Subject: A small robot for our open days

Hello,

We run open days and small fairs, and we want one wheeled kiosk robot that drives slowly among visitors, shows a PC desktop on its screen face and talks. It should have a simple head with two lit eyes. We need a single unit. Parts and materials should stay under 2,500 euros without the laptop, so please avoid anything that needs tooling.

The screen is to be our own 14 inch laptop: 340 x 232 mm, base 22 mm thick, screen 8 mm thick, 2.1 kg, 19 V and 65 W. Visitors should see only its screen. Our staff must be able to type on it in place, and to take it out without tools. We also put up to 5 kg of leaflets on top of the body.

It must pass a 750 mm doorway and be no taller than 1.05 m and no longer than 600 mm. Two of us lift it into a van, so 30 kg is the limit. It works indoors on level hard floors and carpet, without open stairs, at about 0.5 m/s. It should run 1.2 hours on a charge at an average of 80 W. Please keep to 12 V, because we have lead battery chargers (14.4 V, 3 A).

Children will be around it. It must stand on a 10 degree slope without tipping, and it should stay up when somebody pushes level with 50 N at the top of the screen frame. If its front touches anyone, it must stop by itself. A standing adult must be able to reach a stop button. A child's finger, 8 mm thick, must not get into the drive machinery.

If the battery dies in the middle of the hall, one person must be able to push the robot away.

Regards,
Events team

**Design reasoning**

## What the hall asks of the wheels

At the limits of the brief the robot weighs 30 kg and carries 5 kg, together 343 N. I allow 5% rolling drag on carpet (17 N) and 0.5 m/s² of acceleration (18 N). That is 35 N x 0.11 m = 3.9 N·m, or 1.9 N·m a wheel on 220 mm tyres. At 45 rpm these tyres give 0.52 m/s.

The charge must hold 80 W x 1.2 h = 96 Wh. A 12 V, 12 Ah lead battery holds 144 Wh nominally, but emptied in about an hour it gives some 60%, 86 Wh. I therefore take a 15 Ah traction battery in the same case: 12 x 15 x 0.6 = 108 Wh. I allow 4.4 kg for it.

I first budgeted 23 kg. Adding up the pieces gives about 26.8 kg, with the centre of mass some 121 mm behind the drive axle and 254 mm high. These are estimates, to be weighed.

## Choices that shape the robot

| Question | Chosen | Alternative, and why it loses |
|---|---|---|
| Feet | two driven wheels in front, two castors behind | One castor: the tipping edge at the side passes 122 mm from the centre of mass, not 217. A 50 N push at the frame's top, 0.72 m up, needs 137. |
| Drive | wiper motors with 60:1 worms | Planetary gearmotors need a separate brake each, and cost more. |
| Frame | riveted aluminium angle | 20 mm slotted profile at about 0.45 kg/m: 2.1 kg for the 4.7 m of light members, against 1.0 kg. |
| Battery | low, between the castors | Over the axle, its 4.4 kg would bring the centre of mass 37 mm nearer to tipping forward. |
| Access to the keyboard | lid that lifts off | A lid hinged at its rear edge would stand in front of the screen while staff type. |

## A worm that holds, and a wheel that lets go

Each motor gives 3 N·m rated and 6 N·m peak, against the 1.9 needed. The worm locks itself, so it is also the brake, but a locked robot can't be pushed. The wheel's hub therefore turns on a bush round a keyed drive plate, and an index plunger locks the two together. At 6 N·m its 5 mm pin, 28 mm from the axle, bears 6 / 0.028 = 214 N, or 11 MPa in shear. Its knob lies in the wheel's dish, in reach from outside.

The gearbox carries no wheel load. A stub shaft runs in two 6003 bearings with their middles 32 mm apart, and the wheel's middle is 36 mm outside the outer one. With the leaflets at the front, a wheel carries 343 x 0.7 / 2 = 120 N, and that bearing takes 120 x 68 / 32 = 255 N, a small part of its static rating of some 3,200 N. An Oldham coupling takes up the misalignment between motor and shaft.

The drive bracket is 3 mm steel. The wheel's moment of 120 N x 78 mm = 9.4 N·m reaches a leg that keeps at least 74 mm of metal from the housing's upper screws to the web: 9,400 / 111 mm³ = 85 MPa.

## Screen, lid and head

The open laptop lies on a shelf, held by hook and loop. Its screen leans back 20 degrees in a frame of two uprights, two braces and a box beam. A bracket from the rear top rail backs the screen.

The lid is 4 mm PVC on the top rails. A 20 x 20 x 2 batten stiffens its free edge: 50 N in the middle gives 50 x 458 / 4 = 5.7 N·m, about 28 MPa.

The head stands on the beam, and holds the eyes, speaker and amplifier. Beside it stands the stop button, whose nut and contacts come in through an opening in the beam's lower wall. If the whole twist of a 50 N push at the head's top, 50 x 0.22 = 11 N·m, passed there, it would give 11,000 / 112 mm³ = 98 MPa, with the button's own hole taken off; that is about where the alloy yields in shear. But the beam's other end is uncut and stiffer, so at most half of the twist passes here: 49 MPa.

## Touching people

The front bar hangs on a rod and swings back about 18 mm against two springs. All of that travel is ahead of the tyres. Either of two switches blocks forward drive by hardware.

Braking at 1.1 m/s² takes 10 mm from 0.15 m/s, but about 120 mm from 0.52 m/s. The bumper alone can't stop the robot from full speed. Three ultrasonic rangers in the bumper's apron therefore tell the controller to slow to 0.15 m/s near people. Three more look backward.

The stop button opens the motor relay and takes the bridges' enable away, without software. It stands upright on the beam, because behind the beam it couldn't be seen from the front.

## Power and cables

The battery feeds a 25 A fuse, the main switch and a guard that cuts off at 11 V. Three branches follow: 15 A for motors, 10 A for the laptop's 19 V converter and 3 A for logic. The charger has a keyed four-pole socket, and its plug disables the drives.

Power wiring lies on the deck, and sensor leads run under it. The front rangers' cables hang in a slack bow, so the bumper can swing. The head's cable climbs the left upright and passes through the beam.

## Made once, without tools

| Pieces | Material | Process, and what it asks |
|---|---|---|
| Deck, gussets, shelf, switch plate, battery tray and strap, most brackets, bumper arms and apron | aluminium 5052-H32, 1.5 to 3 mm | laser and folding; inside radius of one thickness |
| Rails, posts, uprights, braces, beam, cleats, lid batten, bumper bar | aluminium 6063-T6 | stock sections, sawn; all but the lid's pieces jig-drilled; the beam's opening under the stop button milled |
| Drive brackets | mild steel S235 | laser, folded to a U |
| Stub shafts | steel C45 | turned, bearing seats ground |
| Hubs, drive plates, coupling halves, bumper rod | steel 11SMnPb30 | turned; lugs and notches milled |
| Coupling sliders | acetal | turned, slotted |
| Bearing housings, tie rod | aluminium 6061-T6 | turned; sawn and tapped |
| Panels, lid, trim | PVC | sheet routed, angle sawn; gaps for growth |
| Head shells and foot, drive guards | PA12 | printed from powder, bosses included |
| Head window, catch, knuckles | acrylic | cut from sheet; window and catch curved |
| Encoder discs, bumper springs | stainless steel 304 | laser; coiled |
| Bumper strip, rod sleeve | EPDM | cut |
| Circuit boards | FR4 | etched, assembled |

Wheels, castors, motors, battery, converter, switches, rangers and fasteners are bought.

## Building and opening it

1. Rivet the base rails to the deck. Bolt on the drives, built on the bench, then tray and castors.
2. Add posts, boards, battery and shelf, then the top ring and screen frame.
3. Fit the front panel and bumper, then the side panels, trim, head and stop button.
4. Close the back, put in the laptop and lid, and fit the wheels last.

The battery lifts out through the back, after the rear cover and its strap. A drive comes out with the side panels on.

## Check against the brief

| Target | Verdict |
|---|---|
| 750 mm doorway | met: 638 mm, 640 with the plungers' knobs drawn |
| 1.05 m high, 600 mm long | met: 920 and 490 mm, over the head |
| 30 kg | to be tested; estimate 26.8 kg, to which the larger bumper will add |
| 5 kg on top | met: 5 kg is 49 N, and 50 N gives the lid's batten 28 MPa, where the alloy yields at about 170 |
| 0.5 m/s | met: 0.52 m/s at rated speed |
| 1.2 h at 80 W | met on paper: 12 x 15 x 0.6 = 108 Wh for the 96 Wh needed, with a new battery, to be replaced once it has lost a tenth; the 60% must be checked against the maker's curves, and the battery must run the 1.2 h before release |
| 12 V, with your chargers | met but for the plugs: 12 V lead battery, 5 A charging fuse; the keyed plugs that the chargers' leads need aren't in the model yet, and must be added |
| Only the laptop's screen in view; typed on in place, out without tools | met: the lid covers the keyboard, and lifts off |
| 10 degree slope | to be tested; about 17 degrees with 5 kg at the lid's front edge |
| 50 N push at the frame's top | missed: 26.8 x 9.81 x 0.121 / 0.72 = 44 N from behind; 41 N from the front with the castors swung forward; 38 N from behind with 5 kg at the lid's front edge |
| Stops on touch | missed in part: from full speed it runs on about 120 mm, far more than the bumper gives; the bar spans 486 mm, not the tyres, and only heights of about 119 to 166 mm |
| Stop button in reach | met: 750 mm high, upright on the beam beside the head, in view from the front and from behind |
| 8 mm finger | met at the drives: the guard's widest opening is a 5 mm notch, and the gaps beside the drive plate behind each wheel are about 6 mm; open beside the tyres, where 265 - 257 = 8 mm to the side panels just lets it in, so that gap must be narrowed or guarded |
| Pushed by one person | met, with both plungers drawn: about 17 N on carpet, even at 35 kg |
| 2,500 euros | not costed, so the parts must be priced before release; wiper motors, cart wheels, stock angle and printed parts serve it |

Skids ahead of the tyres would help only against a push from behind, and would meet carpet edges first, so I leave them off. Instead the drive axle must go forward and the castors back, until both edges hold clearly more than 50 x 0.72 = 36 N·m, with and without leaflets, as the weights are estimates; how far has to be worked out, and the push tested. Where the bar doesn't reach, only the motor current stops the robot, at creep speed. The bumper must cover the whole front, tyres included, from near the floor to the lid, and yield further than the robot runs on. Only 600 - 490 = 110 mm of length is left for it and the axle, so harder braking must be worked out and tested. The rangers don't look down, so open stairs stay forbidden.

Not yet in the model that follows:

- the new places of axle and castors, the larger bumper, and the narrowed or guarded gaps beside the tyres, which hold up its release
- the keyed plugs for the chargers' leads

design.py (build123d, millimetres) builds the pieces and their assembly, and ends with product, the parts list, where each made piece names the folder of its shop programs. Its other words: bodies: what moves as one, the first standing still; joins: how the copies of a body hold; joints: a tree, each at 0 in the pose drawn; loose: taken away before the rest moves; stops: copies that meet at the end of a range; couples: gears, screws, belts and cables; followers: pushed along until they touch; rolls: how it runs on the floor; springs: their two ends; cables: drawn only; order: each copy with the way it comes from, and how far; show: about six seconds of the product at work; along: threaded on before the wire is fixed; window: a spring in windows of both bodies; carries: the load of its use; yearly: how many are made in a year; spec: the ratings, loads, sizes and flows of such a product; drives: what moves each axis; tools: tool points with their payload; unit: two parts of one bought reducer or screw; tolerances: datums, sizes and fits that matter, by piece. Part 1 of 4:

FILE: design.py
"""Wheeled kiosk robot: two driven front wheels, two castors, a laptop for its screen and a head with two LED eyes."""
import math

from build123d import *

# x runs across the robot, y from its front to its back; it drives toward -y. Right and left are as seen from the front.

RIGHT, BACK, UP = Vector(1, 0, 0), Vector(0, 1, 0), Vector(0, 0, 1)
SIDES = (1, -1)
LOW, HIGH = (Align.CENTER, Align.CENTER, Align.MIN), (Align.CENTER, Align.CENTER, Align.MAX)

# Frame of riveted aluminium angle
FRAME_X, FRAME_FRONT, FRAME_REAR, FRAME_TOP = 252, 6, 395, 434  # outer faces of the posts
FRAME_MID = (FRAME_FRONT + FRAME_REAR) / 2
WALL, LEG, BASE_LEG = 2, 20, 25
RAIL_X, RAIL_FRONT, RAIL_REAR = FRAME_X - WALL, FRAME_FRONT + WALL, FRAME_REAR - WALL  # the rails lie inside the posts
MITRE_GAP = 0.5
CROSS_RAIL_L, SIDE_RAIL_L = 2 * (RAIL_X - MITRE_GAP), RAIL_REAR - RAIL_FRONT - 2 * MITRE_GAP
DECK_Z, DECK_T, DECK_FRONT = 157, 3, 1
DECK_TOP = DECK_Z + DECK_T
RAIL_TOP = DECK_TOP + WALL  # top of the base rails' lying legs
POST_L = FRAME_TOP - DECK_TOP
BAY_X, BAY_FRONT, BAY_REAR = 146, 38, 148  # opening for the motors
MEMBER_Y, MEMBER_L = 174, 2 * (RAIL_X - BASE_LEG - MITRE_GAP)  # cross member behind the opening
GAUGE = 13  # rivet line, from the heel of an angle
SHELF_Z, SHELF_T, SHELF_X, SHELF_FRONT, SHELF_REAR, SHELF_LIP = 372, 2, 247, 30, 376, 16  # its rear part is the floor of the screen's recess
SHELF_TOP = SHELF_Z + SHELF_T
CORNER_GUSSET, GUSSET_RIVETS = 68, (32, 56)
RIVET_D, RIVET_HOLE, RIVET_SINK = 4, 4.1, 6.8
PILOT, SCREW_HOLE, SCREW_SINK = 2.8, 3.8, 7  # for the ST3.5 panel screws
CLEAR = {2: 2.4, 3: 3.4, 4: 4.5, 5: 5.5, 6: 6.6, 8: 9}
CLINCH = {4: (5.4, 7.9, 2), 5: (6.4, 8.7, 2), 6: (8.7, 11, 4)}  # hole, body, height

# Skin
SIDE_T, PANEL_T, LID_T = 5, 3, 4
HALF = FRAME_X + SIDE_T
LID_Z = FRAME_TOP + LID_T
FRONT_Y, REAR_Y = FRAME_FRONT - PANEL_T, FRAME_REAR + PANEL_T
SEAM = 0.5
SIDE_LOW_FRONT, SIDE_LOW_REAR, FRONT_LOW = 140, 64, 178
LID_X, LID_DEEP = 247, 259.5
FLUTE_D, FLUTE_PITCH, FLUTE_DEEP, FLUTE_Y, FLUTE_COUNT = 3, 5, 8, 62, 40  # in the side panels' top edges, beside the lid
TRIM_T, TRIM, TRIM_WIDE, TRIM_L = 2, 60, 70, 516  # PVC angles, 60 x 60 and 70 x 60
SLOPE_Y, LEAN, SLOPE_L = 261, 20, 300  # foot, lean and length of the screen frame's face
REAR_LEAN = 7  # of the recess lining and of the head
UPRIGHT_FOOT, BRACE_L, LINING_L = 5, 230, 259
BEAM_W, BEAM_H, CLEAT_L, CLEAT_DEEP = 50, 25, 28, 38  # box section under the head, and the cleats at its ends

HEAD_W, HEAD_H, HEAD_END, HEAD_BELLY, HEAD_SEAM, HEAD_WALL = 184, 196, 70, 85, 30, 2.5
HEAD_R = ((HEAD_H / 2) ** 2 + (HEAD_BELLY - HEAD_END) ** 2) / (2 * (HEAD_BELLY - HEAD_END))
FOOT_W, FOOT_DEEP, FOOT_REAR = 176, 61, 16.5  # the wedge under the head
WINDOW_W, WINDOW_LOW, WINDOW_HIGH, WINDOW_T, WINDOW_LEDGE, PAINT_PLAY = 167, 43, 155, 2, 6, 0.2
SCOOP_W, SCOOP_H, SCOOP_FLOOR = 74, 23, 70  # finger recess under the window
CATCH_W, CATCH_LOW, CATCH_HIGH = 48, 32, 55
FLAP_DOWN, FLAP_INSET, FLAP_ROOM, FLAP_OPEN = 7, 4.5, 8.8, 119  # the window's hinge: under its top edge, and behind its face
KNUCKLE_R, KNUCKLE_T, FLAP_PIN, FLAP_PIN_L, FLAP_PIN_X = 6, 5, 2, 12, 77
MAGNET_D, MAGNET_T, MAGNET_Z, MAGNET_GAP = 6, 3, 50, 0.3
EYE_X, EYE_Z, EYE_HOLE, EYE_BOARD_Y = 47, 127, 6, 71
EYE_BOARD, EYE_POST_X, BOARD_T = (120, 30), 25, 1.6
SPEAKER_Z, SPEAKER_W, SPEAKER_PITCH, SPEAKER_SEAT = 70, 52, 42, 9.5
AMPLIFIER_X, AMPLIFIER_Z, AMPLIFIER_PITCH = 45, 165, 36
HEAD_SCREW_X, HEAD_SCREW_DEEP, HEAD_GRIP = 60, 38, 25.5
HEAD_CABLE_X, HEAD_CABLE_DEEP, GROMMET_HOLE, CABLE_HOLE = -30, 41, 16, 12  # the head cable's plug, 11 across its corners, passes
TONGUE_T, TONGUE_PLAY = 1.5, 0.8  # inside the head's seam
SILL_X, SILL_T = 45, 8.5  # the head's floor is this thick from the screws to the side walls

# Laptop, 14 inch
LAPTOP_W, LAPTOP_FRONT, LAPTOP_REAR, LAPTOP_T, PAD_T = 340, 40, 272, 22, 2
SCREEN_DEEP, SCREEN_T, SCREEN_LOW, SCREEN_HIGH = 15, 8, -36, 192  # behind and along the frame's face
VIEW_W, VIEW_H, VIEW_TOP = 312, 175, 167
REST_W, REST_KNEE, REST_TOP, SCREEN_PAD_T = 80, 26, 66, 3  # screen bracket

# Wheels, and the drives behind them; stations are distances from the robot's middle
AXLE_Y, TYRE_D, TYRE_W, WHEEL_X = 90, 220, 54, 292
AXLE_Z = TYRE_D / 2
RIM_BEAD, RIM_W, RIM_FLANGE, RIM_T, RIM_BORE, RIM_PCD = 96, 32, 114, 1.5, 35, 56
RIM_SCREW_PCD, RIM_NUT_ROOM = 52, 12.5  # the screws that clamp the rim's halves, and the hub's holes for their nuts
MOTOR_X, BRACKET_T, BRACKET_W, BRACKET_LEG, BRACKET_SHORT_LEG, BRACKET_ROOT, BRACKET_REACH = 144, 3, 72, 37, 22, 70, 68
AXLE_GAP = 72  # in the side panels, so that a drive comes out with them on
MOTOR_PCD, MOTOR_SHAFT, MOTOR_SHAFT_L, MOTOR_BOSS = 51, 10, 25, 20  # the wiper motor's standard face
WORM_X, WORM_Z, WORM_RATIO, CAN_D, CAN_LOW, CAN_HIGH = 32, -32, 60, 60, 64, 144
HOUSING_X = MOTOR_X + BRACKET_W
HOUSING_L, HOUSING_D, HOUSING_FLANGE, HOUSING_FLANGE_T, HOUSING_PCD = 50, 44, 70, 8, 56
HOUSING_PILOT, HOUSING_PILOT_L, HOUSING_THROAT, HOUSING_SHOULDER = 30, 2.5, 26, 3
BEARING_BORE, BEARING_D, BEARING_W, BEARING_GAP = 17, 35, 10, 22  # 6003-2RS
BEARING_X = (HOUSING_X + HOUSING_SHOULDER, HOUSING_X + HOUSING_SHOULDER + BEARING_W + BEARING_GAP)
DRIVER_X = BEARING_X[1] + BEARING_W
GROOVE_D, GROOVE_W, CIRCLIP_T, END_PLAY = 37, 1.6, 1.5, 0.4  # DIN 472
GROOVE_X = DRIVER_X + END_PLAY
HOUSING_BORE, SEAT_D = BEARING_D + 0.012, BEARING_BORE + 0.01  # the middles of H7 and k6
# Free-wheel hub: it turns on the keyed drive plate, and an index plunger in one of the rim's four bolt holes locks the two together.
PIN_D, PIN_TRAVEL, PLUNGER_THREAD, PLUNGER_L, PLUNGER_FLATS, PLUNGER_HEX, KNOB_D, KNOB_H = 5, 5, 8, 16, 10, 6, 16, 15  # as GN 717-C
HUB_L, HUB_BORE, BUSH_BORE, HUB_PILOT, HUB_FLANGE, HUB_FLANGE_T, HUB_PLAY = 20, 28, 25, RIM_BORE - 0.2, 72, 8, 0.2
HUB_X = WHEEL_X + RIM_T - PLUNGER_L
HUB_FACE = WHEEL_X - RIM_T - HUB_X
DRIVER_BORE, DRIVER_NOSE, DRIVER_NOSE_L, DRIVER_BARREL, DRIVER_D, DRIVER_T, DRIVER_STEP = 16, 23, 7, 28, 64, 4.5, 0.5
DRIVER_SHOULDER, JOURNAL_D = HUB_X - HUB_PLAY - DRIVER_X, BUSH_BORE - 0.03
DRIVER_L = DRIVER_SHOULDER + HUB_L + 2 * HUB_PLAY
NOTCHES, NOTCH_START, NOTCH_W, NOTCH_R, WASHER_D, WASHER_T = 4, 45, PIN_D + 0.1, RIM_PCD / 2 - 1.5, 32, 2.5
SHAFT_X, SHAFT_TAIL, SHAFT_COLLAR, SHAFT_THREAD, SHAFT_END = 181, 14, 20, 12, 318
TAIL_D, HUB_SEAT_D = SHAFT_TAIL - 0.05, DRIVER_BORE - 0.03  # within e8 and f7
KEY_W, KEY_L, KEY_X, KEY_DEEP, KEY_HUB_DEEP = 5, 20, 278, 3, 2.3  # DIN 6885 A
# Oldham coupling: a hub on the motor, an acetal slider, a sleeve on the stub shaft. It takes 1.5 of offset, 1.5 degrees and 1 of end float
COUPLING_X, COUPLING_L, COUPLING_D, COUPLING_BORE, COUPLING_FLANGE, COUPLING_FLANGE_T = 149, 17, 22, 10.03, 36, 5
SLIDER_T, SLIDER_HOLE, SLIDER_GAP, SLOT_W, DOG_W, DOG_H = 12, 14, 1, 8, 7.9, 5
SLIDER_X = COUPLING_X + COUPLING_L + SLIDER_GAP
NECK_X, NECK_L, NECK_D, NECK_FLANGE_T = SLIDER_X + SLIDER_T + SLIDER_GAP, 28, 19.5, 3  # the sleeve
MOTOR_PIN_X, TAIL_PIN_X, CROSS_PIN = 154, 188, 4  # spring pins hold both halves, without play
DISC_D, DISC_T, DISC_PCD, DISC_SLOTS, SLOT_R, SENSOR_T = 60, 1, 29, 40, 26, 3
DISC_X = COUPLING_X + COUPLING_L - COUPLING_FLANGE_T - DISC_T
# The drive guard closes the bracket round disc and coupling
HOOD_WALL, HOOD_GAP, HOOD_EAR, HOOD_EAR_T, HOOD_REACH, HOOD_SCREW_X = 2.5, 0.6, 12, 3, 46, (172, 200)
ENCODER_LEAD_X = (184, DISC_X + DISC_T / 2 - 1.5)  # where the right and the left encoder's lead leaves it

# Castors, 75 mm, one under each rear corner
CASTOR_X, CASTOR_Y, CASTOR_H, CASTOR_D, CASTOR_W, CASTOR_TRAIL = 160, 355, 100, 75, 25, 30
CASTOR_PLATE, CASTOR_HOLES, CASTOR_T = (67, 77), (51.5, 61.5), 2.5
RISER_X, RISER_FOOT_X, RISER_L, RISER_T, RISER_HOLES = 42, 70, 80, 3, (114, 50)

# Battery, 12 V 15 Ah, between the castors, where its weight keeps the robot from tipping forward
BATTERY, BATTERY_Z, TRAY_T, TRAY_LIP, TRAY_REACH, STRAP_W = (151, 98, 95), 90, 2, 16, 64, 25
BATTERY_Y = RAIL_REAR - GAUGE - TRAY_REACH
BATTERY_TOP = BATTERY_Z + BATTERY[2]
STRAP_GAP, STRAP_PAD_T = 6, 9  # the foam is squeezed by a third
BOLT_ROWS = (AXLE_Y - BRACKET_REACH, AXLE_Y + BRACKET_REACH)  # through the front rail and the cross member

# Bumper: its strip stands 19 ahead of the tyres, and gives 18 to its stop
PIVOT_Y, PIVOT_Z, ROD_D, SLEEVE_D, SWING = -7, 187, 8, 16, 18
BAR, BAR_WALL, BAR_L, BAR_Y, BAR_Z = 15, 1.5, 486, -18, 126.5  # BAR_Y is its rear face
STRIP_H, STRIP_T = 12, 6
APRON_T, APRON_H, APRON_LEAN = 1.5, 33, 10  # the black face between the bar and the tie rod
TIE_ROD_D, TIE_ROD_Z = 8, 170  # the polished rod between the arms
TIE_ROD_TAP, TIE_ROD_TAP_L, TIE_ROD_SINK = 3, 10, 6.8
GUSSET_LOW_W, GUSSET_TOP_W, GUSSET_TOP = 36, 6, 162  # the bright triangles at its ends
LUG_X, LUG_T, ARM_T, ARM_PLAY = 247, 3, 2.5, 0.5
ARM_X = LUG_X - ARM_PLAY - ARM_T
SPACER_L, ROD_THREAD, ROD_THREAD_L = 16, 6, 10
ROD_PLAY, ROD_RELIEF_D, ROD_RELIEF_W, ROD_TAP, ROD_TAP_L, ROD_WASHER_T = 0.5, 4.6, 1.6, 5, 14, 1
ROD_LEFT, ROD_SHOULDER = -LUG_X - LUG_T, LUG_X + LUG_T + SPACER_L + ROD_PLAY  # the nut tightens on the shoulder, and can't pinch the arms
SPRING_X, SPRING_Z, SPRING_SEAT, SPRING_D, SPRING_WIRE, SPRING_FREE = 233, 140.5, 53, 15, 1.4, 76
SPRING_L = SPRING_SEAT - BAR_Y - ARM_T
STOP_Y, STOP_Z, STOP_D, TAIL_Z, TAIL_Y = 22, 128, 7, 114, 31
SWITCH_Y, SWITCH_END, SWITCH_TRIP, SWITCH_FREE = 21, 2, 5, 12.5  # the lever's slope at the end of its travel, where it switches, and as released
SWITCH_PRESSED = (SWITCH_END + SWITCH_TRIP) / 2  # it is set midway, so that the stop screws take the springs, and not the switch
SWITCH_PITCH, SWITCH_SET = 9.5, 1.2  # its screws; it can be set this far up and down
LEVER_X, LEVER_Y, LEVER_L = -8.6, 7.6, 16
SWITCH_Z = TAIL_Z - LEVER_Y - LEVER_L * math.sin(math.radians(SWITCH_PRESSED)) - 0.15

# The lid lifts off. A batten between the side rails, a cleat behind the front rail and two buffers in the lip locate it
BATTEN_Y, BATTEN_L, LID_CLEAT_L, LID_PLAY, LID_LIFT = 252, 458, 300, 0.5, 120
BUFFER_X, BUFFER_Z, BUFFER_D = 215, 420, 10

# Ultrasonic rangers: three lie flush in the bumper's apron and look 10 degrees up, three look level from under the deck's rear edge
RANGER, RANGER_PITCH, HORN_D, HORN_PITCH, RANGER_SET = (58, 20), 50, 16, 20, 12
RANGER_ROW, RANGER_ALONG, REAR_RANGER_Z = (CASTOR_X, -CASTOR_X, 0), 10, 132  # beams of 30 degrees meet at 0.3 m, and span the tyres at 0.6 m
REAR_RANGER_Y = BATTERY_Y + BATTERY[1] / 2 + TRAY_T + 2 * RANGER_SET + BOARD_T  # the middle one stands on the battery tray
HOLDER_W, HOLDER_T, HOLDER_FOOT = 66, 2, 24  # the outer two hang inside the castors' brackets

# Stop button, 750 above the floor, upright on the beam, in view from the front and from behind
STOP_BUTTON_X, STOP_OPENING = -155, (42, 36)  # its nut and contacts pass this opening in the beam's lower wall

# Electrics
BOARD_Z, BOARD_EDGE = DECK_Z + 12, 4
CONTROL_BOARD, BRIDGE_BOARD = (120, 80), (110, 80)
CONTROL_PLUGS = {"left bumper": (-45, -33), "left encoder": (-32, -33), "left ranger": (-15.5, -33), "right ranger": (2, -33), "right encoder": (18.5, -33),
                 "right bumper": (31.5, -33), "audio": (43, -33), "supply": (-44, 33), "stop": (-31, 33), "rear ranger": (-15, 33), "relay": (2, 33),
                 "bridge": (28, 33), "head": (-53, 0), "charger": (-53, 18)}
BRIDGE_PLUGS = {"left motor": (-24.5, -34), "right motor": (24.5, -34), "supply": (0, -34), "control": (-20, 33)}
PLATE_X, PLATE_W, PLATE_T, PLATE_LIP = 150, 100, 2, 16
MAIN_SWITCH_Z, GUARD_Z, SOCKET_Z, GUARD_PITCH = 335, 285, 240, 60
SOCKET_HOLE, SOCKET_FLANGE, SOCKET_PITCH, SOCKET_T = 24, (31, 26), (24, 19), 2  # XLR panel socket, D size

# Main switch, a rocker as sold
MAIN_L = 31  # rim length, in front of the panel
MAIN_W = 25  # rim width
MAIN_RIM = 2.2  # rim thickness
MAIN_CUT_L = 28.5  # cut-out length
MAIN_CUT_W = 22  # cut-out width
MAIN_PANEL_MIN = 0.8  # thinnest panel
MAIN_PANEL_MAX = 3  # thickest panel
MAIN_DEPTH = 17  # body depth behind the panel's front, without the tabs
MAIN_TILT = 8  # tilt of the rocker to either side
MAIN_TAB_W = 6.3  # width of the push-on tabs
MAIN_TAB_L = 9  # length of the tabs
MAIN_TABS = [[0, -5.5], [0, 5.5], [10, -5.5], [10, 5.5]]  # tabs' places, x and y
MAIN_CUT_EXTRA = 0.2  # on the cut-out's length, in a panel over 1.5 thick


# ---------------------------------------------------------------- places

def facing(point, out, across=None):
    """A place whose z axis points out of the work: the way a fastener comes from."""
    return Plane(origin=point, x_dir=across, z_dir=out).location


def member(heel, first_leg, second_leg):
    """The place of an angle, by the middle of its heel and the ways that its legs point."""
    return facing(heel, second_leg, first_leg.cross(second_leg))


def other_side(place):
    """The matching place on the left, for a piece that is symmetric or mirrored about its own YZ plane."""
    plane = Plane(place)
    flip = lambda v: Vector(-v.X, v.Y, v.Z)
    return facing(flip(plane.origin), flip(plane.z_dir), -flip(plane.x_dir))


def both(*places):
    return [*places, *map(other_side, places)]


def behind(places, depth):
    """The places of the nuts on the far side of a stack."""
    return [place * Pos(0, 0, -depth) * Rot(180, 0, 0) for place in places]


UP_SLOPE, INTO_SLOPE = UP.rotate(Axis.X, -LEAN), BACK.rotate(Axis.X, -LEAN)
UP_REAR, INTO_REAR = UP.rotate(Axis.X, -REAR_LEAN), -BACK.rotate(Axis.X, -REAR_LEAN)
UP_APRON, INTO_APRON = UP.rotate(Axis.X, -APRON_LEAN), BACK.rotate(Axis.X, -APRON_LEAN)


def slope(x, along, deep):
    """A point so far up the screen frame's face, and so deep behind it."""
    return Vector(x, SLOPE_Y, LID_Z) + UP_SLOPE * along + INTO_SLOPE * deep


def rear(x, along, deep):
    """A point so far up the recess lining's outer face, and so deep inside it."""
    return Vector(x, REAR_Y, LID_Z) + UP_REAR * along + INTO_REAR * deep


def apron(x, along, deep):
    """A point so far up the bumper's apron from the bar, and so deep behind its face."""
    return Vector(x, BAR_Y, BAR_Z + BAR / 2) + UP_APRON * along + INTO_APRON * deep


def crown_angle(height):
    """How far above the middle of the head's front a height lies, in degrees round its curve."""
    return math.degrees(math.asin((height - HEAD_H / 2) / HEAD_R))


DECK_AT = Pos(0, 0, DECK_Z)
FRONT_RAIL_AT, REAR_RAIL_AT = member((0, RAIL_FRONT, DECK_TOP), BACK, UP), member((0, RAIL_REAR, DECK_TOP), -BACK, UP)
SIDE_RAIL_AT, MEMBER_AT = member((RAIL_X, FRAME_MID, DECK_TOP), -RIGHT, UP), member((0, MEMBER_Y, DECK_TOP), -BACK, UP)
FRONT_POST_AT = member((FRAME_X, FRAME_FRONT, DECK_TOP + POST_L / 2), -RIGHT, BACK)
REAR_POST_AT = member((FRAME_X, FRAME_REAR, DECK_TOP + POST_L / 2), -RIGHT, -BACK)
FRONT_TOP_AT, REAR_TOP_AT = member((0, RAIL_FRONT, FRAME_TOP), BACK, -UP), member((0, RAIL_REAR, FRAME_TOP), -BACK, -UP)
SIDE_TOP_AT, SHELF_RAIL_AT = member((RAIL_X, FRAME_MID, FRAME_TOP), -RIGHT, -UP), member((RAIL_X, FRAME_MID, SHELF_Z), -RIGHT, -UP)
CORNER_GUSSETS = [Pos(x * RAIL_X, y, FRAME_TOP - 2 * WALL) * Rot(0, 0, turn)
                  for x, y, turn in ((-1, RAIL_FRONT, 0), (1, RAIL_FRONT, 90), (1, RAIL_REAR, 180), (-1, RAIL_REAR, 270))]
UPRIGHT_L = SLOPE_L - UPRIGHT_FOOT
UPRIGHT_AT = member(slope(RAIL_X, UPRIGHT_FOOT + UPRIGHT_L / 2, TRIM_T), -RIGHT, INTO_SLOPE)
BRACE_AT = member(rear(RAIL_X, BRACE_L / 2, PANEL_T), -RIGHT, INTO_REAR)
BEAM_AT = facing(slope(0, SLOPE_L - BEAM_H / 2, TRIM_T + WALL + BEAM_W / 2), UP_SLOPE, RIGHT)
BEAM_L = 2 * (RAIL_X - WALL - MITRE_GAP)
BEAM_UNDER = SLOPE_L - BEAM_H
CLEAT_AT = member(slope(RAIL_X, BEAM_UNDER, CLEAT_DEEP), -RIGHT, -UP_SLOPE)
FOOT_GUSSET_AT, HEAD_GUSSET_AT = facing(slope(RAIL_X, 0, 0), RIGHT, BACK), facing(slope(RAIL_X, SLOPE_L, 0), RIGHT, BACK)
SHELF_AT, REST_AT = Pos(0, SHELF_FRONT, SHELF_Z), Pos(0, RAIL_REAR, FRAME_TOP)
PLATE_AT = facing((PLATE_X, RAIL_REAR, DECK_TOP), BACK, -RIGHT)
SIDE_PANEL_AT, CHEEK_AT = facing((FRAME_X, 0, LID_Z), RIGHT, BACK), facing(slope(FRAME_X, 0, 0), RIGHT, BACK)
FRONT_PANEL_AT, REAR_COVER_AT = facing((0, FRAME_FRONT, FRONT_LOW), -BACK, RIGHT), facing((0, FRAME_REAR, DECK_Z), BACK, -RIGHT)
LINING_AT = facing(rear(0, SEAM, PANEL_T), -INTO_REAR, -RIGHT)
STRIP_AT = member(slope(HALF, 0, 0), INTO_SLOPE, -RIGHT)
BEAM_COVER_AT = member(slope(0, SLOPE_L + TRIM_T, -TRIM_T), INTO_SLOPE, -UP_SLOPE)
LID_AT, LIP_AT = Pos(0, 0, FRAME_TOP), member((0, -TRIM_T, LID_Z + TRIM_T), -UP, BACK)
BATTEN_AT, LID_CLEAT_AT = member((0, BATTEN_Y, FRAME_TOP), -BACK, -UP), member((0, RAIL_FRONT + LEG + LID_PLAY, FRAME_TOP), BACK, -UP)
BUFFERS = both(facing((BUFFER_X, 0, BUFFER_Z), -BACK))
FOOT_AT = facing(slope(0, SLOPE_L + TRIM_T, 0), UP_SLOPE, RIGHT)
HEAD_AT = facing(slope(0, SLOPE_L + TRIM_T + FOOT_REAR, FOOT_DEEP), UP_REAR, RIGHT)
CROWN_AT = HEAD_AT * Pos(0, HEAD_R - HEAD_BELLY, HEAD_H / 2)  # the axis of the head's curved front
FLAP_AT = CROWN_AT * Rot(-crown_angle(WINDOW_HIGH - FLAP_DOWN), 0, 0) * Pos(0, FLAP_INSET - HEAD_R, 0)
KNUCKLES = [FLAP_AT * facing((side * (WINDOW_W / 2 - KNUCKLE_T), 0, 0), RIGHT * side, BACK) for side in SIDES]
FLAP_PINS = [FLAP_AT * facing((side * FLAP_PIN_X, 0, 0), RIGHT * side) for side in SIDES]
MAGNETS = [CROWN_AT * Rot(-crown_angle(MAGNET_Z), 0, 0) * facing((0, 2 * WINDOW_T + deep - HEAD_R, 0), BACK) for deep in (0, MAGNET_T + MAGNET_GAP)]
EYE_BOARD_AT = HEAD_AT * facing((0, BOARD_T - EYE_BOARD_Y, EYE_Z), -BACK, RIGHT)
EYES = [EYE_BOARD_AT * Pos(side * EYE_X, 0, BOARD_T + 4) for side in SIDES]
SPEAKER_AT = HEAD_AT * facing((0, -SPEAKER_SEAT - 0.8, SPEAKER_Z), BACK, -RIGHT)
AMPLIFIER_AT = HEAD_AT * facing((AMPLIFIER_X, -SPEAKER_SEAT, AMPLIFIER_Z), -BACK, RIGHT)
LAPTOP_AT, SCREEN_AT = Pos(0, LAPTOP_FRONT, SHELF_TOP + PAD_T), facing(slope(0, 0, SCREEN_DEEP), -INTO_SLOPE, RIGHT)
LAPTOP_PADS = [Pos(side * 130, (LAPTOP_FRONT + LAPTOP_REAR) / 2, SHELF_TOP) for side in SIDES]
SCREEN_PAD_AT = facing(slope(0, REST_TOP - 20, SCREEN_DEEP + SCREEN_T + SCREEN_PAD_T), -INTO_SLOPE, RIGHT)
DRIVES = [facing((0, AXLE_Y, AXLE_Z), RIGHT * side, BACK * side) for side in SIDES]  # one unit, turned round for the left


def on_drives(station, *places):
    return [drive * Pos(0, 0, station) * place for drive in DRIVES for place in places or [Location()]]


def circle(diameter, count, start=0):
    return [Rot(0, 0, start + 360 * k / count) * Pos(diameter / 2, 0, 0) for k in range(count)]


def grid(at, across, along):
    return [at * Pos(i * across / 2, j * along / 2, 0) for i in SIDES for j in SIDES]


MOTOR_HOLES = circle(MOTOR_PCD, 3, 90)
WEB_Y = DECK_Z - AXLE_Z - BRACKET_T  # underside of the drive bracket, over the axle
SENSORS = on_drives(DISC_X + DISC_T / 2, facing((0, WEB_Y, 0), -BACK, -RIGHT))
CASTORS = [Pos(side * CASTOR_X, CASTOR_Y, CASTOR_H) for side in SIDES]
BATTERY_AT, STRAP_PAD_AT = Pos(0, BATTERY_Y, BATTERY_Z), Pos(0, BATTERY_Y, BATTERY_TOP + STRAP_GAP - STRAP_PAD_T)
PIVOT_AT = Pos(0, PIVOT_Y, PIVOT_Z)
LUG_AT, ARM_AT, BAR_AT = Pos(LUG_X, 0, 0) * PIVOT_AT, Pos(ARM_X, 0, 0) * PIVOT_AT, Pos(0, BAR_Y - BAR / 2, BAR_Z)
APRON_AT = Pos(apron(0, 0, 0))
SWITCHES = [facing((side * (LUG_X - 3.2), SWITCH_Y, SWITCH_Z), RIGHT, BACK) for side in SIDES]
SPRINGS = [facing((side * SPRING_X, BAR_Y + ARM_T, SPRING_Z), BACK) for side in SIDES]
CONTROL_AT, BRIDGE_AT = Pos(-160, 232, BOARD_Z), Pos(155, 232, BOARD_Z)
RELAY_AT, FUSE_BLOCK_AT = facing((100, 308, DECK_TOP), UP, -RIGHT), Pos(168, 325, DECK_TOP)
MAIN_FUSE_AT, CHARGE_FUSE_AT = facing((55, 202, DECK_TOP), UP, -BACK), Pos(130, 325, DECK_TOP)
CONVERTER_AT, GUARD_AT = facing((70, 325, SHELF_Z), -UP, -RIGHT), facing((PLATE_X, RAIL_REAR, GUARD_Z), -BACK, RIGHT)
MAIN_SWITCH_AT, SOCKET_AT = (facing((PLATE_X, FRAME_REAR, z), BACK, UP) for z in (MAIN_SWITCH_Z, SOCKET_Z))
STOP_BUTTON_AT = BEAM_AT * Pos(STOP_BUTTON_X, 0, BEAM_H / 2 + TRIM_T)
FRONT_RANGERS = [facing(apron(x, RANGER_ALONG, 0), -INTO_APRON, RIGHT) for x in RANGER_ROW]
REAR_RANGERS = [facing((x, REAR_RANGER_Y, REAR_RANGER_Z), BACK, -RIGHT) for x in RANGER_ROW]
RANGERS = FRONT_RANGERS + REAR_RANGERS
HORNS = [at * Pos(side * HORN_PITCH / 2, 0, 0) for at in RANGERS for side in SIDES]
GROMMET_AT = facing(slope(HEAD_CABLE_X, BEAM_UNDER, HEAD_CABLE_DEEP), -UP_SLOPE)
DECK_GROMMET_AT, DECK_GROMMET_HOLE, DECK_GROMMET_BORE = facing((-84, 215, DECK_TOP), UP, RIGHT), 20, 15
MOTOR_CLIP, LOOM_CLIPS = facing((-50, 186, DECK_TOP), UP, BACK), [facing((x, 230, DECK_TOP), UP, -BACK) for x in (-30, 60)]
DECK_CLIPS = [MOTOR_CLIP, *LOOM_CLIPS]
BEAM_CLIPS = [facing(slope(x, BEAM_UNDER, 14), -UP_SLOPE, INTO_SLOPE) for x in (-110, -200)]


def tie(point, out, along):
    """The place of a tie mount whose cables run `along`."""
    return facing(point, out, along.cross(out))


SIDE_TIES = [tie((side * 236, 125, DECK_Z), -UP, BACK) for side in SIDES]
UNDER_TIES = [tie((x, 189, DECK_Z), -UP, way) for x, way in ((125, -RIGHT), (20, -RIGHT), (-135, RIGHT))]
RANGER_TIE, ENCODER_TIE = tie((-20, 161, DECK_Z), -UP, BACK), tie((ENCODER_LEAD_X[0], AXLE_Y, DECK_Z - BRACKET_T), -UP, BACK)
APRON_TIES = [tie(apron(x, RANGER_ALONG, APRON_T), INTO_APRON, way) for x, way in ((-52, -RIGHT), (-108, RIGHT))]
REAR_TIES = [*[tie((side * 114, 304, DECK_Z), -UP, -RIGHT * side) for side in SIDES], tie((-140, 274, DECK_Z), -UP, RIGHT)]
LAPTOP_TIES = [tie((side * 200, 230, SHELF_Z), -UP, -BACK) for side in SIDES]
SHELF_TIE, UPRIGHT_TIE = tie((-190, 240, SHELF_TOP), UP, BACK), tie(slope(11 - RAIL_X, 140, TRIM_T + WALL), INTO_SLOPE, UP_SLOPE)
TIES = {"Deck-1": [*SIDE_TIES, *UNDER_TIES, RANGER_TIE, *REAR_TIES], "Shelf-1": [*LAPTOP_TIES, SHELF_TIE], "Left upright-1": [UPRIGHT_TIE],
        "Drive bracket-1": [ENCODER_TIE], "Bumper apron-1": APRON_TIES}

# Rivets. Those under a panel are countersunk.
RIVET_X, TOP_Z = FRAME_X - GAUGE, FRAME_TOP - 12
FRONT_RIVET_Y, REAR_RIVET_Y = FRAME_FRONT + GAUGE, FRAME_REAR - GAUGE
ENDS = ((FRAME_FRONT, -BACK), (FRAME_REAR, BACK))
BASE_RIVETS = [*both(*[facing((RAIL_X - GAUGE, FRAME_MID + y, RAIL_TOP), UP) for y in (-135, -45, 45, 135)]),
               *both(*[facing((x, y, RAIL_TOP), UP) for x, y in ((110, RAIL_FRONT + GAUGE), (81, RAIL_REAR - GAUGE), (110, MEMBER_Y - GAUGE))])]
POST_RIVETS = both(*[facing((RIVET_X, y, DECK_TOP + z), out) for y, out in ENDS for z in (7, 19)],
                   *[facing((FRAME_X, y, DECK_TOP + z), RIGHT) for y in (FRONT_RIVET_Y, REAR_RIVET_Y) for z in (7, 19)])
SHELF_RAIL_RIVETS = both(*[facing((FRAME_X, y, SHELF_Z - 11), RIGHT) for y in (FRONT_RIVET_Y, REAR_RIVET_Y)])
RING_RIVETS = [at * facing((*point, 2 * WALL), UP) for at in CORNER_GUSSETS for far in GUSSET_RIVETS for point in ((far, 11), (11, far))]
TOP_RIVETS = both(*[facing((RIVET_X, y, TOP_Z), out) for y, out in ENDS], facing((FRAME_X, REAR_RIVET_Y, TOP_Z), RIGHT))
BEAM_RIVETS = both(*[facing(slope(RAIL_X - 11, SLOPE_L - down, TRIM_T), -INTO_SLOPE) for down in (7, 18)])
CLEAT_RIVETS = both(*[facing(slope(FRAME_X, BEAM_UNDER - 12, CLEAT_DEEP + side * 7), RIGHT) for side in SIDES])
UNDER_BEAM_RIVETS = both(*[facing(slope(RAIL_X - GAUGE, BEAM_UNDER - WALL, CLEAT_DEEP + side * 7), -UP_SLOPE) for side in SIDES])
UPRIGHT_RIVETS = both(*[facing(slope(FRAME_X, along, TRIM_T + 12), RIGHT) for along in (18, 44, 240, 264)])
BRACE_RIVETS = both(*[facing(rear(FRAME_X, along, PANEL_T + 12), RIGHT) for along in (12, 38, BRACE_L - 38, BRACE_L - 12)])
FOOT_RIVETS = both(*[facing((FRAME_X, y, TOP_Z), RIGHT) for y in (222, 305, 350)])
PLATE_RIVETS = [facing((PLATE_X + side * 32, FRAME_REAR, z), BACK) for side in SIDES for z in (DECK_TOP + GAUGE, TOP_Z)]
SHELF_RIVETS = both(*[facing((RAIL_X - 12, y, SHELF_TOP), UP) for y in (50, 200, 350)])
REST_RIVETS = both(facing((25, RAIL_REAR - 11, FRAME_TOP + SHELF_T), UP))
BAR_RIVETS = both(*[facing((x, BAR_Y + ARM_T, BAR_Z), BACK) for x in (216, 232)])
APRON_RIVETS = both(*[facing((x, BAR_Y + APRON_T, BAR_Z), BACK) for x in (80, 198)])

# Panel screws: three dark ones show on the side
DARK_SCREWS = both(*[facing((HALF, y, z), RIGHT) for y, z in ((FRONT_RIVET_Y - 1, TOP_Z + 1), (FRONT_RIVET_Y - 1, 212), (281, TOP_Z + 2))])
SIDE_SCREWS = both(*[facing((HALF, REAR_RIVET_Y + 1, z), RIGHT) for z in (230, 385)])
FRONT_SCREWS = both(*[facing((RIVET_X + 1, FRONT_Y, z), -BACK) for z in (PIVOT_Z + 2, 400)])
CHEEK_SCREWS = both(*[facing(slope(FRAME_X + PANEL_T, along, deep), RIGHT) for along, deep in ((42, 45), (246, 38))])
LINING_SCREWS = both(*[facing(rear(RAIL_X - 11, along, 0), -INTO_REAR) for along in (25, BRACE_L - 25)])

# Machine screws and their nuts
COVER_SCREWS = both(*[facing((RIVET_X + 1, REAR_Y, z), BACK) for z in (205, 402)])
LUG_SCREWS = both(facing((230, 17, RAIL_TOP), UP), facing((234, 36, RAIL_TOP), UP))
EAR_T = 4  # mounting ears of the converter, battery guard, relay, fuse block and fuse holders
UNIT_SCREWS = [RELAY_AT * Pos(0, 22, EAR_T), *[FUSE_BLOCK_AT * Pos(0, side * 35, EAR_T) for side in SIDES],
               *[at * Pos(0, side * 29, EAR_T) for at in (MAIN_FUSE_AT, CHARGE_FUSE_AT) for side in SIDES]]
CONVERTER_SCREWS = [CONVERTER_AT * Pos(side * 37, 0, EAR_T) for side in SIDES]
GUARD_SCREWS = [facing((PLATE_X + side * GUARD_PITCH / 2, FRAME_REAR, GUARD_Z), BACK) for side in SIDES]
SOCKET_SCREWS = [SOCKET_AT * Pos(side * SOCKET_PITCH[0] / 2, side * SOCKET_PITCH[1] / 2, SOCKET_T) for side in SIDES]
HOLDER_SCREWS = both(*[facing((CASTOR_X + side * 18, RAIL_REAR - GAUGE, RAIL_TOP), UP) for side in SIDES])
RANGER_HOLES = [at * Pos(side * RANGER_PITCH / 2, 0, -RANGER_SET) for at in RANGERS for side in SIDES]
RANGER_SCREWS = behind(RANGER_HOLES[:-2], BOARD_T) + RANGER_HOLES[-2:]  # the one on the battery tray is screwed from its face
ARM_SEAT_SCREWS, LUG_SEAT_SCREWS = both(facing((SPRING_X, BAR_Y, SPRING_Z), -BACK)), both(facing((SPRING_X, SPRING_SEAT + LUG_T, SPRING_Z), BACK))
STOP_SCREWS = both(facing((LUG_X, STOP_Y, STOP_Z), -RIGHT))
SWITCH_SCREWS = both(*[facing((LUG_X - 6.4, SWITCH_Y + side * SWITCH_PITCH / 2, SWITCH_Z), -RIGHT) for side in SIDES])
ROWS = ((-1, DECK_TOP), (1, RAIL_TOP))  # of tray, strap and castor brackets: the front row is on the deck, the rear one on the rear rail
TRAY_SCREWS = both(*[facing((55, BATTERY_Y + way * TRAY_REACH, z), UP) for way, z in ROWS])
STRAP_SCREWS = [facing((0, BATTERY_Y + way * TRAY_REACH, z + TRAY_T), UP) for way, z in ROWS]
RISER_SCREWS = both(*[facing((CASTOR_X + side * RISER_HOLES[0] / 2, CASTOR_Y + way * RISER_HOLES[1] / 2, z), UP) for side in SIDES for way, z in ROWS])
CASTOR_BOLTS = [place for at in CASTORS for place in grid(at * facing((0, 0, -CASTOR_T), -UP, RIGHT), *CASTOR_HOLES)]
DRIVE_SCREWS = [facing((side * (MOTOR_X + x), y, RAIL_TOP), UP) for side in SIDES for x in (20, BRACKET_W - 20) for y in BOLT_ROWS]
MOTOR_SCREWS = on_drives(MOTOR_X + BRACKET_T, *MOTOR_HOLES)
HOUSING_SCREWS = on_drives(HOUSING_X + HOUSING_FLANGE_T, *circle(HOUSING_PCD, 3, 30))
DISC_SCREWS = behind(on_drives(DISC_X, *circle(DISC_PCD, 3, 30)), 0)
SENSOR_SCREWS = [at * Pos(side * 23, -10, SENSOR_T) for at in SENSORS for side in SIDES]
HOOD_SCREWS = on_drives(0, *[facing((side * HOOD_REACH, WEB_Y - HOOD_EAR_T, x), -BACK) for side in SIDES for x in HOOD_SCREW_X])
PLUNGER_HOLE, *BOLT_HOLES = circle(RIM_PCD, 4, 135)
DRIVE_PINS, RIM_BOLTS, RIM_SCREWS = (on_drives(WHEEL_X + RIM_T, *holes) for holes in ([PLUNGER_HOLE], BOLT_HOLES, circle(RIM_SCREW_PCD, 4)))
BOARD_SCREWS = [place for at, (w, h) in ((CONTROL_AT, CONTROL_BOARD), (BRIDGE_AT, BRIDGE_BOARD)) for place in grid(at * Pos(0, 0, BOARD_T), w - 2 * BOARD_EDGE, h - 2 * BOARD_EDGE)]
TIE_ROD_SCREWS = both(facing((ARM_X + ARM_T, PIVOT_Y, TIE_ROD_Z), RIGHT))
ROD_WASHER_AT = facing((ROD_LEFT, PIVOT_Y, PIVOT_Z), -RIGHT)
ROD_SCREWS = [ROD_WASHER_AT * Pos(0, 0, ROD_WASHER_T)]
HEAD_SCREWS = both(facing(slope(HEAD_SCREW_X, SLOPE_L - WALL, HEAD_SCREW_DEEP), -UP_SLOPE))
FACE_SCREWS = grid(HEAD_AT * facing((0, 5 - HEAD_SEAM, HEAD_H / 2), BACK, RIGHT), HEAD_W - 16, HEAD_H - 16)
EYE_SCREWS = [EYE_BOARD_AT * Pos(side * EYE_POST_X, 0, BOARD_T) for side in SIDES]
SPEAKER_SCREWS = behind(grid(SPEAKER_AT, SPEAKER_PITCH, SPEAKER_PITCH), 0)
AMPLIFIER_SCREWS = [AMPLIFIER_AT * Pos(side * AMPLIFIER_PITCH / 2, 0, BOARD_T) for side in SIDES]
CLIP_T, CLIP_REACH = 2.6, 12
DECK_CLIP_SCREWS, BEAM_CLIP_SCREWS = ([at * Pos(CLIP_REACH, 0, CLIP_T) for at in clips] for clips in (DECK_CLIPS, BEAM_CLIPS))

COVER_NUTS, LUG_NUTS = behind(COVER_SCREWS, PANEL_T + WALL), behind(LUG_SCREWS, WALL + DECK_T + LUG_T)
DECK_NUTS = behind(UNIT_SCREWS, EAR_T + DECK_T) + behind(DECK_CLIP_SCREWS, CLIP_T + DECK_T)
TRAY_NUTS = [facing((place.position.X, place.position.Y, DECK_Z - TRAY_T), -UP) for place in TRAY_SCREWS + STRAP_SCREWS]
RISER_NUTS = [facing((place.position.X, place.position.Y, DECK_Z - RISER_T), -UP) for place in RISER_SCREWS]
CONVERTER_NUTS, GUARD_NUTS = behind(CONVERTER_SCREWS, EAR_T + SHELF_T), behind(GUARD_SCREWS, PLATE_T + EAR_T)
HOLDER_NUTS, RIM_NUTS = behind(HOLDER_SCREWS, WALL + DECK_T + HOLDER_T), behind(RIM_SCREWS, 2 * RIM_T)
DRIVE_NUTS, HOUSING_NUTS = behind(DRIVE_SCREWS, WALL + DECK_T + BRACKET_T), behind(HOUSING_SCREWS, HOUSING_FLANGE_T + BRACKET_T)
ARM_SEAT_NUTS, LUG_SEAT_NUTS, STOP_NUTS = behind(ARM_SEAT_SCREWS, ARM_T), behind(LUG_SEAT_SCREWS, LUG_T), behind(STOP_SCREWS, LUG_T)
SWITCH_NUTS = behind(SWITCH_SCREWS, 6.4 + LUG_T)
HEAD_NUTS, CASTOR_NUTS = behind(HEAD_SCREWS, HEAD_GRIP), behind(CASTOR_BOLTS, CASTOR_T + RISER_T)
ROD_NUTS = [facing((ROD_SHOULDER, PIVOT_Y, PIVOT_Z), RIGHT)]
STANDOFFS, RANGER_STANDOFFS = ([place * Pos(0, 0, DECK_Z - BOARD_Z - BOARD_T) for place in screws] for screws in (BOARD_SCREWS, RANGER_SCREWS))


# ---------------------------------------------------------------- features that many pieces share

def drill(at, places, d, depth=14, sink=0):
    """Holes under the given fasteners, in the piece that stands at `at`; sink: the diameter of a 90 degree countersink."""
    with Locations(*[at.inverse() * place for place in places]):
        Cylinder(d / 2, depth, align=HIGH, mode=Mode.SUBTRACT)
        if sink:
            Cone(d / 2, sink / 2, (sink - d) / 2, align=HIGH, mode=Mode.SUBTRACT)


def sunk_rivets(at, places):
    drill(at, places, RIVET_HOLE, 2 * WALL, RIVET_SINK)


def seen(at, *points):
    """Points of the product, as the piece that stands at `at` has them in its XY plane."""
    return [tuple(Plane(at).to_local_coords(Vector(point)))[:2] for point in points]


def block(x, y, z, mode=Mode.ADD):
    """A box from the first to the second figure of each pair."""
    with Locations((sum(x) / 2, sum(y) / 2, sum(z) / 2)):
        Box(abs(x[1] - x[0]), abs(y[1] - y[0]), abs(z[1] - z[0]), mode=mode)


def angle_section(w, h, wall=WALL):
    with BuildSketch(Plane.YZ) as section:
        Polygon((0, 0), (w, 0), (w, wall), (wall, wall), (wall, h), (0, h), align=None)
    return section.sketch


def mitre_ends(length):
    for side in SIDES:
        split(bisect_by=Plane((side * length / 2, 0, 0), z_dir=(side, 1, 0)), keep=Keep.BOTTOM)


def folded_section(plane, points, t):
    """Sheet along a line through the middle of its thickness, bent with an inside radius of one thickness."""
    points = [Vector(point) for point in points]
    ways = [(b - a).normalized() for a, b in zip(points, points[1:])]
    normals = [way.rotate(Axis.Z, 90) for way in ways]
    shifts = [normals[0], *[(a + b) / (1 + a.dot(b)) for a, b in zip(normals, normals[1:])], normals[-1]]
    left, right = ([point + shift * (side * t / 2) for point, shift in zip(points, shifts)] for side in SIDES)
    with BuildSketch(plane) as section:
        Polygon(*right, *left[::-1], align=None)
        for k in range(1, len(ways)):
            inner, outer = (left[k], right[k]) if ways[k - 1].cross(ways[k]).Z > 0 else (right[k], left[k])
            fillet(section.vertices().sort_by_distance(inner)[0], t)
            fillet(section.vertices().sort_by_distance(outer)[0], 2 * t)
    return section.sketch


def turned_section(*points):
    """Half the section of a round piece, from (radius, height) points."""
    with BuildSketch(Plane.XZ) as section:
        Polygon(*points, align=None)
    return section.sketch


def tube_section(d, bore):
    with BuildSketch() as section:
        Circle(d / 2)
        Circle(bore / 2, mode=Mode.SUBTRACT)
    return section.sketch

# ---------------------------------------------------------------- frame

def make_deck():
    with BuildPart() as deck:
        with BuildSketch() as plan:
            nose = ARM_X - 4
            Polygon((-nose, DECK_FRONT), (nose, DECK_FRONT), (nose, FRAME_FRONT), (FRAME_X, FRAME_FRONT), (FRAME_X, FRAME_REAR),
                    (-FRAME_X, FRAME_REAR), (-FRAME_X, FRAME_FRONT), (-nose, FRAME_FRONT), align=None)
            fillet(plan.vertices(), 1.5)
            with Locations((0, (BAY_FRONT + BAY_REAR) / 2)):
                RectangleRounded(2 * BAY_X, BAY_REAR - BAY_FRONT, 16, mode=Mode.SUBTRACT)
            for at, (w, h) in ((CONTROL_AT, CONTROL_BOARD), (BRIDGE_AT, BRIDGE_BOARD)):
                with Locations((at.position.X, at.position.Y)):
                    RectangleRounded(w - 26, h - 24, 8, mode=Mode.SUBTRACT)  # air comes in under the boards
            with Locations((-CASTOR_X, 324)):
                RectangleRounded(76, 72, 8, mode=Mode.SUBTRACT)
            with Locations((0, BATTERY_Y)):
                RectangleRounded(BATTERY[0] + 9, BATTERY[1] + 6, 5, mode=Mode.SUBTRACT)
        extrude(amount=DECK_T)
        drill(DECK_AT, BASE_RIVETS, RIVET_HOLE)
        drill(DECK_AT, DRIVE_SCREWS, CLEAR[6])
        drill(DECK_AT, TRAY_SCREWS + STRAP_SCREWS + RISER_SCREWS, CLEAR[5])
        drill(DECK_AT, LUG_SCREWS + HOLDER_SCREWS, CLEAR[4])
        drill(DECK_AT, SENSOR_SCREWS + HOOD_SCREWS, CLEAR[4])  # room for their tips
        drill(DECK_AT, DECK_NUTS, CLINCH[4][0])
        drill(DECK_AT, BOARD_SCREWS, 4.2)
        drill(DECK_AT, [DECK_GROMMET_AT], DECK_GROMMET_HOLE)
    return deck.part


def base_rail(at, length, mitred=True):
    """A 25 x 25 angle on the deck, drilled for all that passes through it."""
    with BuildPart() as rail:
        extrude(angle_section(BASE_LEG, BASE_LEG), length / 2, both=True)
        if mitred:
            mitre_ends(length)
        drill(at, BASE_RIVETS + POST_RIVETS + PLATE_RIVETS, RIVET_HOLE, 2 * WALL)
        drill(at, DRIVE_SCREWS, CLEAR[6])
        drill(at, TRAY_SCREWS + STRAP_SCREWS + RISER_SCREWS, CLEAR[5])
        drill(at, LUG_SCREWS + HOLDER_SCREWS, CLEAR[4])
    return rail.part


def make_front_rail():
    return base_rail(FRONT_RAIL_AT, CROSS_RAIL_L)


def make_rear_rail():
    return base_rail(REAR_RAIL_AT, CROSS_RAIL_L)


def make_right_base_rail():
    return base_rail(SIDE_RAIL_AT, SIDE_RAIL_L)


def make_left_base_rail():
    return mirror(make_right_base_rail(), Plane.YZ)


def make_cross_member():
    return base_rail(MEMBER_AT, MEMBER_L, mitred=False)


def post(at):
    with BuildPart() as corner:
        extrude(angle_section(LEG, LEG), POST_L / 2, both=True)
        sunk_rivets(at, POST_RIVETS + SHELF_RAIL_RIVETS + TOP_RIVETS)
        drill(at, DARK_SCREWS + SIDE_SCREWS + FRONT_SCREWS, PILOT, SIDE_T + WALL)
        drill(at, COVER_NUTS, CLINCH[4][0])
    return corner.part


def make_right_front_post():
    return post(FRONT_POST_AT)


def make_left_front_post():
    return mirror(make_right_front_post(), Plane.YZ)


def make_right_rear_post():
    return post(REAR_POST_AT)


def make_left_rear_post():
    return mirror(make_right_rear_post(), Plane.YZ)


def top_rail(at, length):
    with BuildPart() as rail:
        extrude(angle_section(LEG, LEG), length / 2, both=True)
        mitre_ends(length)
        sunk_rivets(at, RING_RIVETS + TOP_RIVETS + FOOT_RIVETS + PLATE_RIVETS)
        drill(at, DARK_SCREWS, PILOT, SIDE_T + 2 * WALL)
        drill(at, REST_RIVETS, RIVET_HOLE, 2 * WALL)
    return rail.part


def make_front_top_rail():
    return top_rail(FRONT_TOP_AT, CROSS_RAIL_L)


def make_rear_top_rail():
    return top_rail(REAR_TOP_AT, CROSS_RAIL_L)


def make_right_top_rail():
    return top_rail(SIDE_TOP_AT, SIDE_RAIL_L)


def make_left_top_rail():
    return top_rail(other_side(SIDE_TOP_AT), SIDE_RAIL_L)


def make_right_shelf_rail():
    with BuildPart() as rail:
        extrude(angle_section(LEG, LEG), SIDE_RAIL_L / 2, both=True)
        drill(SHELF_RAIL_AT, SHELF_RAIL_RIVETS + SHELF_RIVETS, RIVET_HOLE, 2 * WALL)
    return rail.part


def make_left_shelf_rail():
    return mirror(make_right_shelf_rail(), Plane.YZ)


def make_corner_gusset():
    near = WALL + 1
    with BuildPart() as gusset:
        with BuildSketch() as plan:
            Polygon((near, near), (CORNER_GUSSET, near), (CORNER_GUSSET, LEG), (LEG, CORNER_GUSSET), (near, CORNER_GUSSET), align=None)
            fillet(plan.vertices(), 2)
        extrude(amount=WALL)
        drill(CORNER_GUSSETS[0], RING_RIVETS, RIVET_HOLE)
    return gusset.part


def make_right_upright():
    with BuildPart() as upright:
        extrude(angle_section(LEG, LEG), UPRIGHT_L / 2, both=True)
        sunk_rivets(UPRIGHT_AT, UPRIGHT_RIVETS + BEAM_RIVETS)
    return upright.part


def make_left_upright():
    return mirror(make_right_upright(), Plane.YZ)


def make_brace():
    with BuildPart() as brace:
        extrude(angle_section(LEG, LEG), BRACE_L / 2, both=True)
        sunk_rivets(BRACE_AT, BRACE_RIVETS)
        drill(BRACE_AT, LINING_SCREWS, PILOT)
    return brace.part


def make_head_beam():
    with BuildPart() as beam:
        with BuildSketch(Plane.YZ):
            Rectangle(BEAM_W, BEAM_H)
            Rectangle(BEAM_W - 2 * WALL, BEAM_H - 2 * WALL, mode=Mode.SUBTRACT)
        extrude(amount=BEAM_L / 2, both=True)
        drill(BEAM_AT, BEAM_RIVETS + UNDER_BEAM_RIVETS, RIVET_HOLE, 2 * WALL)
        drill(BEAM_AT, [STOP_BUTTON_AT], 22.3)  # 22 mm control station hole, IEC 60947-5-1
        with Locations(BEAM_AT.inverse() * STOP_BUTTON_AT * Pos(0, 0, -TRIM_T - BEAM_H)):
            Box(*STOP_OPENING, 3 * WALL, mode=Mode.SUBTRACT)
        drill(BEAM_AT, HEAD_SCREWS, CLEAR[5], WALL)
        drill(BEAM_AT, behind(HEAD_SCREWS, 0), 12, BEAM_H)  # the screws' heads pass the lower wall
        drill(BEAM_AT, [GROMMET_AT], GROMMET_HOLE, BEAM_H)
        drill(BEAM_AT, BEAM_CLIP_SCREWS, PILOT)
    return beam.part


def make_beam_cleat():  # keeps the beam from twisting when the head is pushed
    with BuildPart() as cleat:
        extrude(angle_section(LEG, LEG), CLEAT_L / 2, both=True)
        drill(CLEAT_AT, CLEAT_RIVETS + UNDER_BEAM_RIVETS, RIVET_HOLE, 2 * WALL)
    return cleat.part


def side_gusset(at, corners):
    with BuildPart() as gusset:
        with BuildSketch() as plan:
            Polygon(*seen(at, *corners), align=None)
            fillet(plan.vertices(), 2)
        extrude(amount=WALL)
        sunk_rivets(at, UPRIGHT_RIVETS + BRACE_RIVETS + FOOT_RIVETS + CLEAT_RIVETS)
        drill(at, CHEEK_SCREWS + DARK_SCREWS, PILOT)
    return gusset.part


def make_right_foot_gusset():
    low, high, front, back = FRAME_TOP - LEG, FRAME_TOP - 1, 210, FRAME_REAR - LEG - 1
    return side_gusset(FOOT_GUSSET_AT, [(0, front, low), (0, back, low), (0, back, FRAME_TOP + 2), (0, FRAME_REAR - 1, FRAME_TOP + 2), rear(0, 50, PANEL_T + 1),
                                        slope(0, 56, TRIM_T + 1), slope(0, -4, TRIM_T + 1), (0, front, high)])


def make_left_foot_gusset():
    return mirror(make_right_foot_gusset(), Plane.YZ)


def make_right_head_gusset():
    return side_gusset(HEAD_GUSSET_AT, [slope(0, 228, TRIM_T + 1), rear(0, BRACE_L - 50, PANEL_T + 1), rear(0, BRACE_L, PANEL_T + 1), slope(0, BEAM_UNDER, TRIM_T + 1)])


def make_left_head_gusset():
    return mirror(make_right_head_gusset(), Plane.YZ)


def make_shelf():
    deep, mid = SHELF_REAR - SHELF_FRONT, SHELF_T / 2
    with BuildPart() as shelf:
        extrude(folded_section(Plane.YZ, [(mid, SHELF_T - SHELF_LIP), (mid, mid), (deep - mid, mid), (deep - mid, SHELF_LIP)], SHELF_T), RAIL_X - LEG - 3, both=True)
        block((-SHELF_X, SHELF_X), (2 * SHELF_T, deep - 2 * SHELF_T), (0, SHELF_T))  # ends that lie on the rails
        with BuildSketch():
            with Locations((0, 125)):
                RectangleRounded(200, 190, 15)  # air for the laptop
            with Locations((187, 108), (-187, 108)):
                RectangleRounded(60, 156, 15)  # way for its cables
        extrude(amount=SHELF_T, mode=Mode.SUBTRACT)
        drill(SHELF_AT, SHELF_RIVETS, RIVET_HOLE)
        drill(SHELF_AT, CONVERTER_NUTS, CLINCH[4][0])
    return shelf.part


def make_screen_bracket():  # a strut from the rear top rail, in line with a push on the screen
    mid, deep = SHELF_T / 2, SCREEN_DEEP + SCREEN_T + SCREEN_PAD_T + SHELF_T / 2
    knee, top = (slope(0, along, deep) - REST_AT.position for along in (REST_KNEE, REST_TOP))
    with BuildPart() as bracket:
        extrude(folded_section(Plane.YZ, [(0, mid), (-LEG - 4, mid), (knee.Y, knee.Z), (top.Y, top.Z)], SHELF_T), REST_W / 2, both=True)
        drill(REST_AT, REST_RIVETS, RIVET_HOLE, 2 * SHELF_T)
    return bracket.part


def make_switch_plate():
    mid, edge = PLATE_T / 2, PLATE_W / 2 - PLATE_T / 2
    with BuildPart() as plate:
        lips = folded_section(Plane.XZ.offset(-POST_L / 2), [(-edge, PLATE_T - PLATE_LIP), (-edge, mid), (edge, mid), (edge, PLATE_T - PLATE_LIP)], PLATE_T)
        extrude(lips, POST_L / 2 - BASE_LEG - 3, both=True)
        block((2 * PLATE_T - PLATE_W / 2, PLATE_W / 2 - 2 * PLATE_T), (0, POST_L), (0, PLATE_T))
        sunk_rivets(PLATE_AT, PLATE_RIVETS)
        drill(PLATE_AT, GUARD_SCREWS, CLEAR[4])
        drill(PLATE_AT, [SOCKET_AT], SOCKET_HOLE)
        drill(PLATE_AT, SOCKET_SCREWS, 2.3)  # pilots for ST2.9
        with Locations(PLATE_AT.inverse() * MAIN_SWITCH_AT):
            Box(MAIN_CUT_L + MAIN_CUT_EXTRA, MAIN_CUT_W, 2 * PLATE_T, mode=Mode.SUBTRACT)
    return plate.part


def ranger_holes(at):
    drill(at, HORNS, HORN_D + 1, HOLDER_T)
    drill(at, behind(RANGER_STANDOFFS, 0), 4.2, HOLDER_T)


def make_ranger_bracket():
    mid, top = HOLDER_T / 2, DECK_Z - REAR_RANGER_Z - HOLDER_T / 2
    with BuildPart() as bracket:
        extrude(folded_section(Plane.YZ, [(-RANGER[1] / 2 - 4, -mid), (top, -mid), (top, -HOLDER_FOOT)], HOLDER_T), HOLDER_W / 2, both=True)
        ranger_holes(REAR_RANGERS[0])
        drill(REAR_RANGERS[0], HOLDER_NUTS, CLINCH[4][0])
    return bracket.part
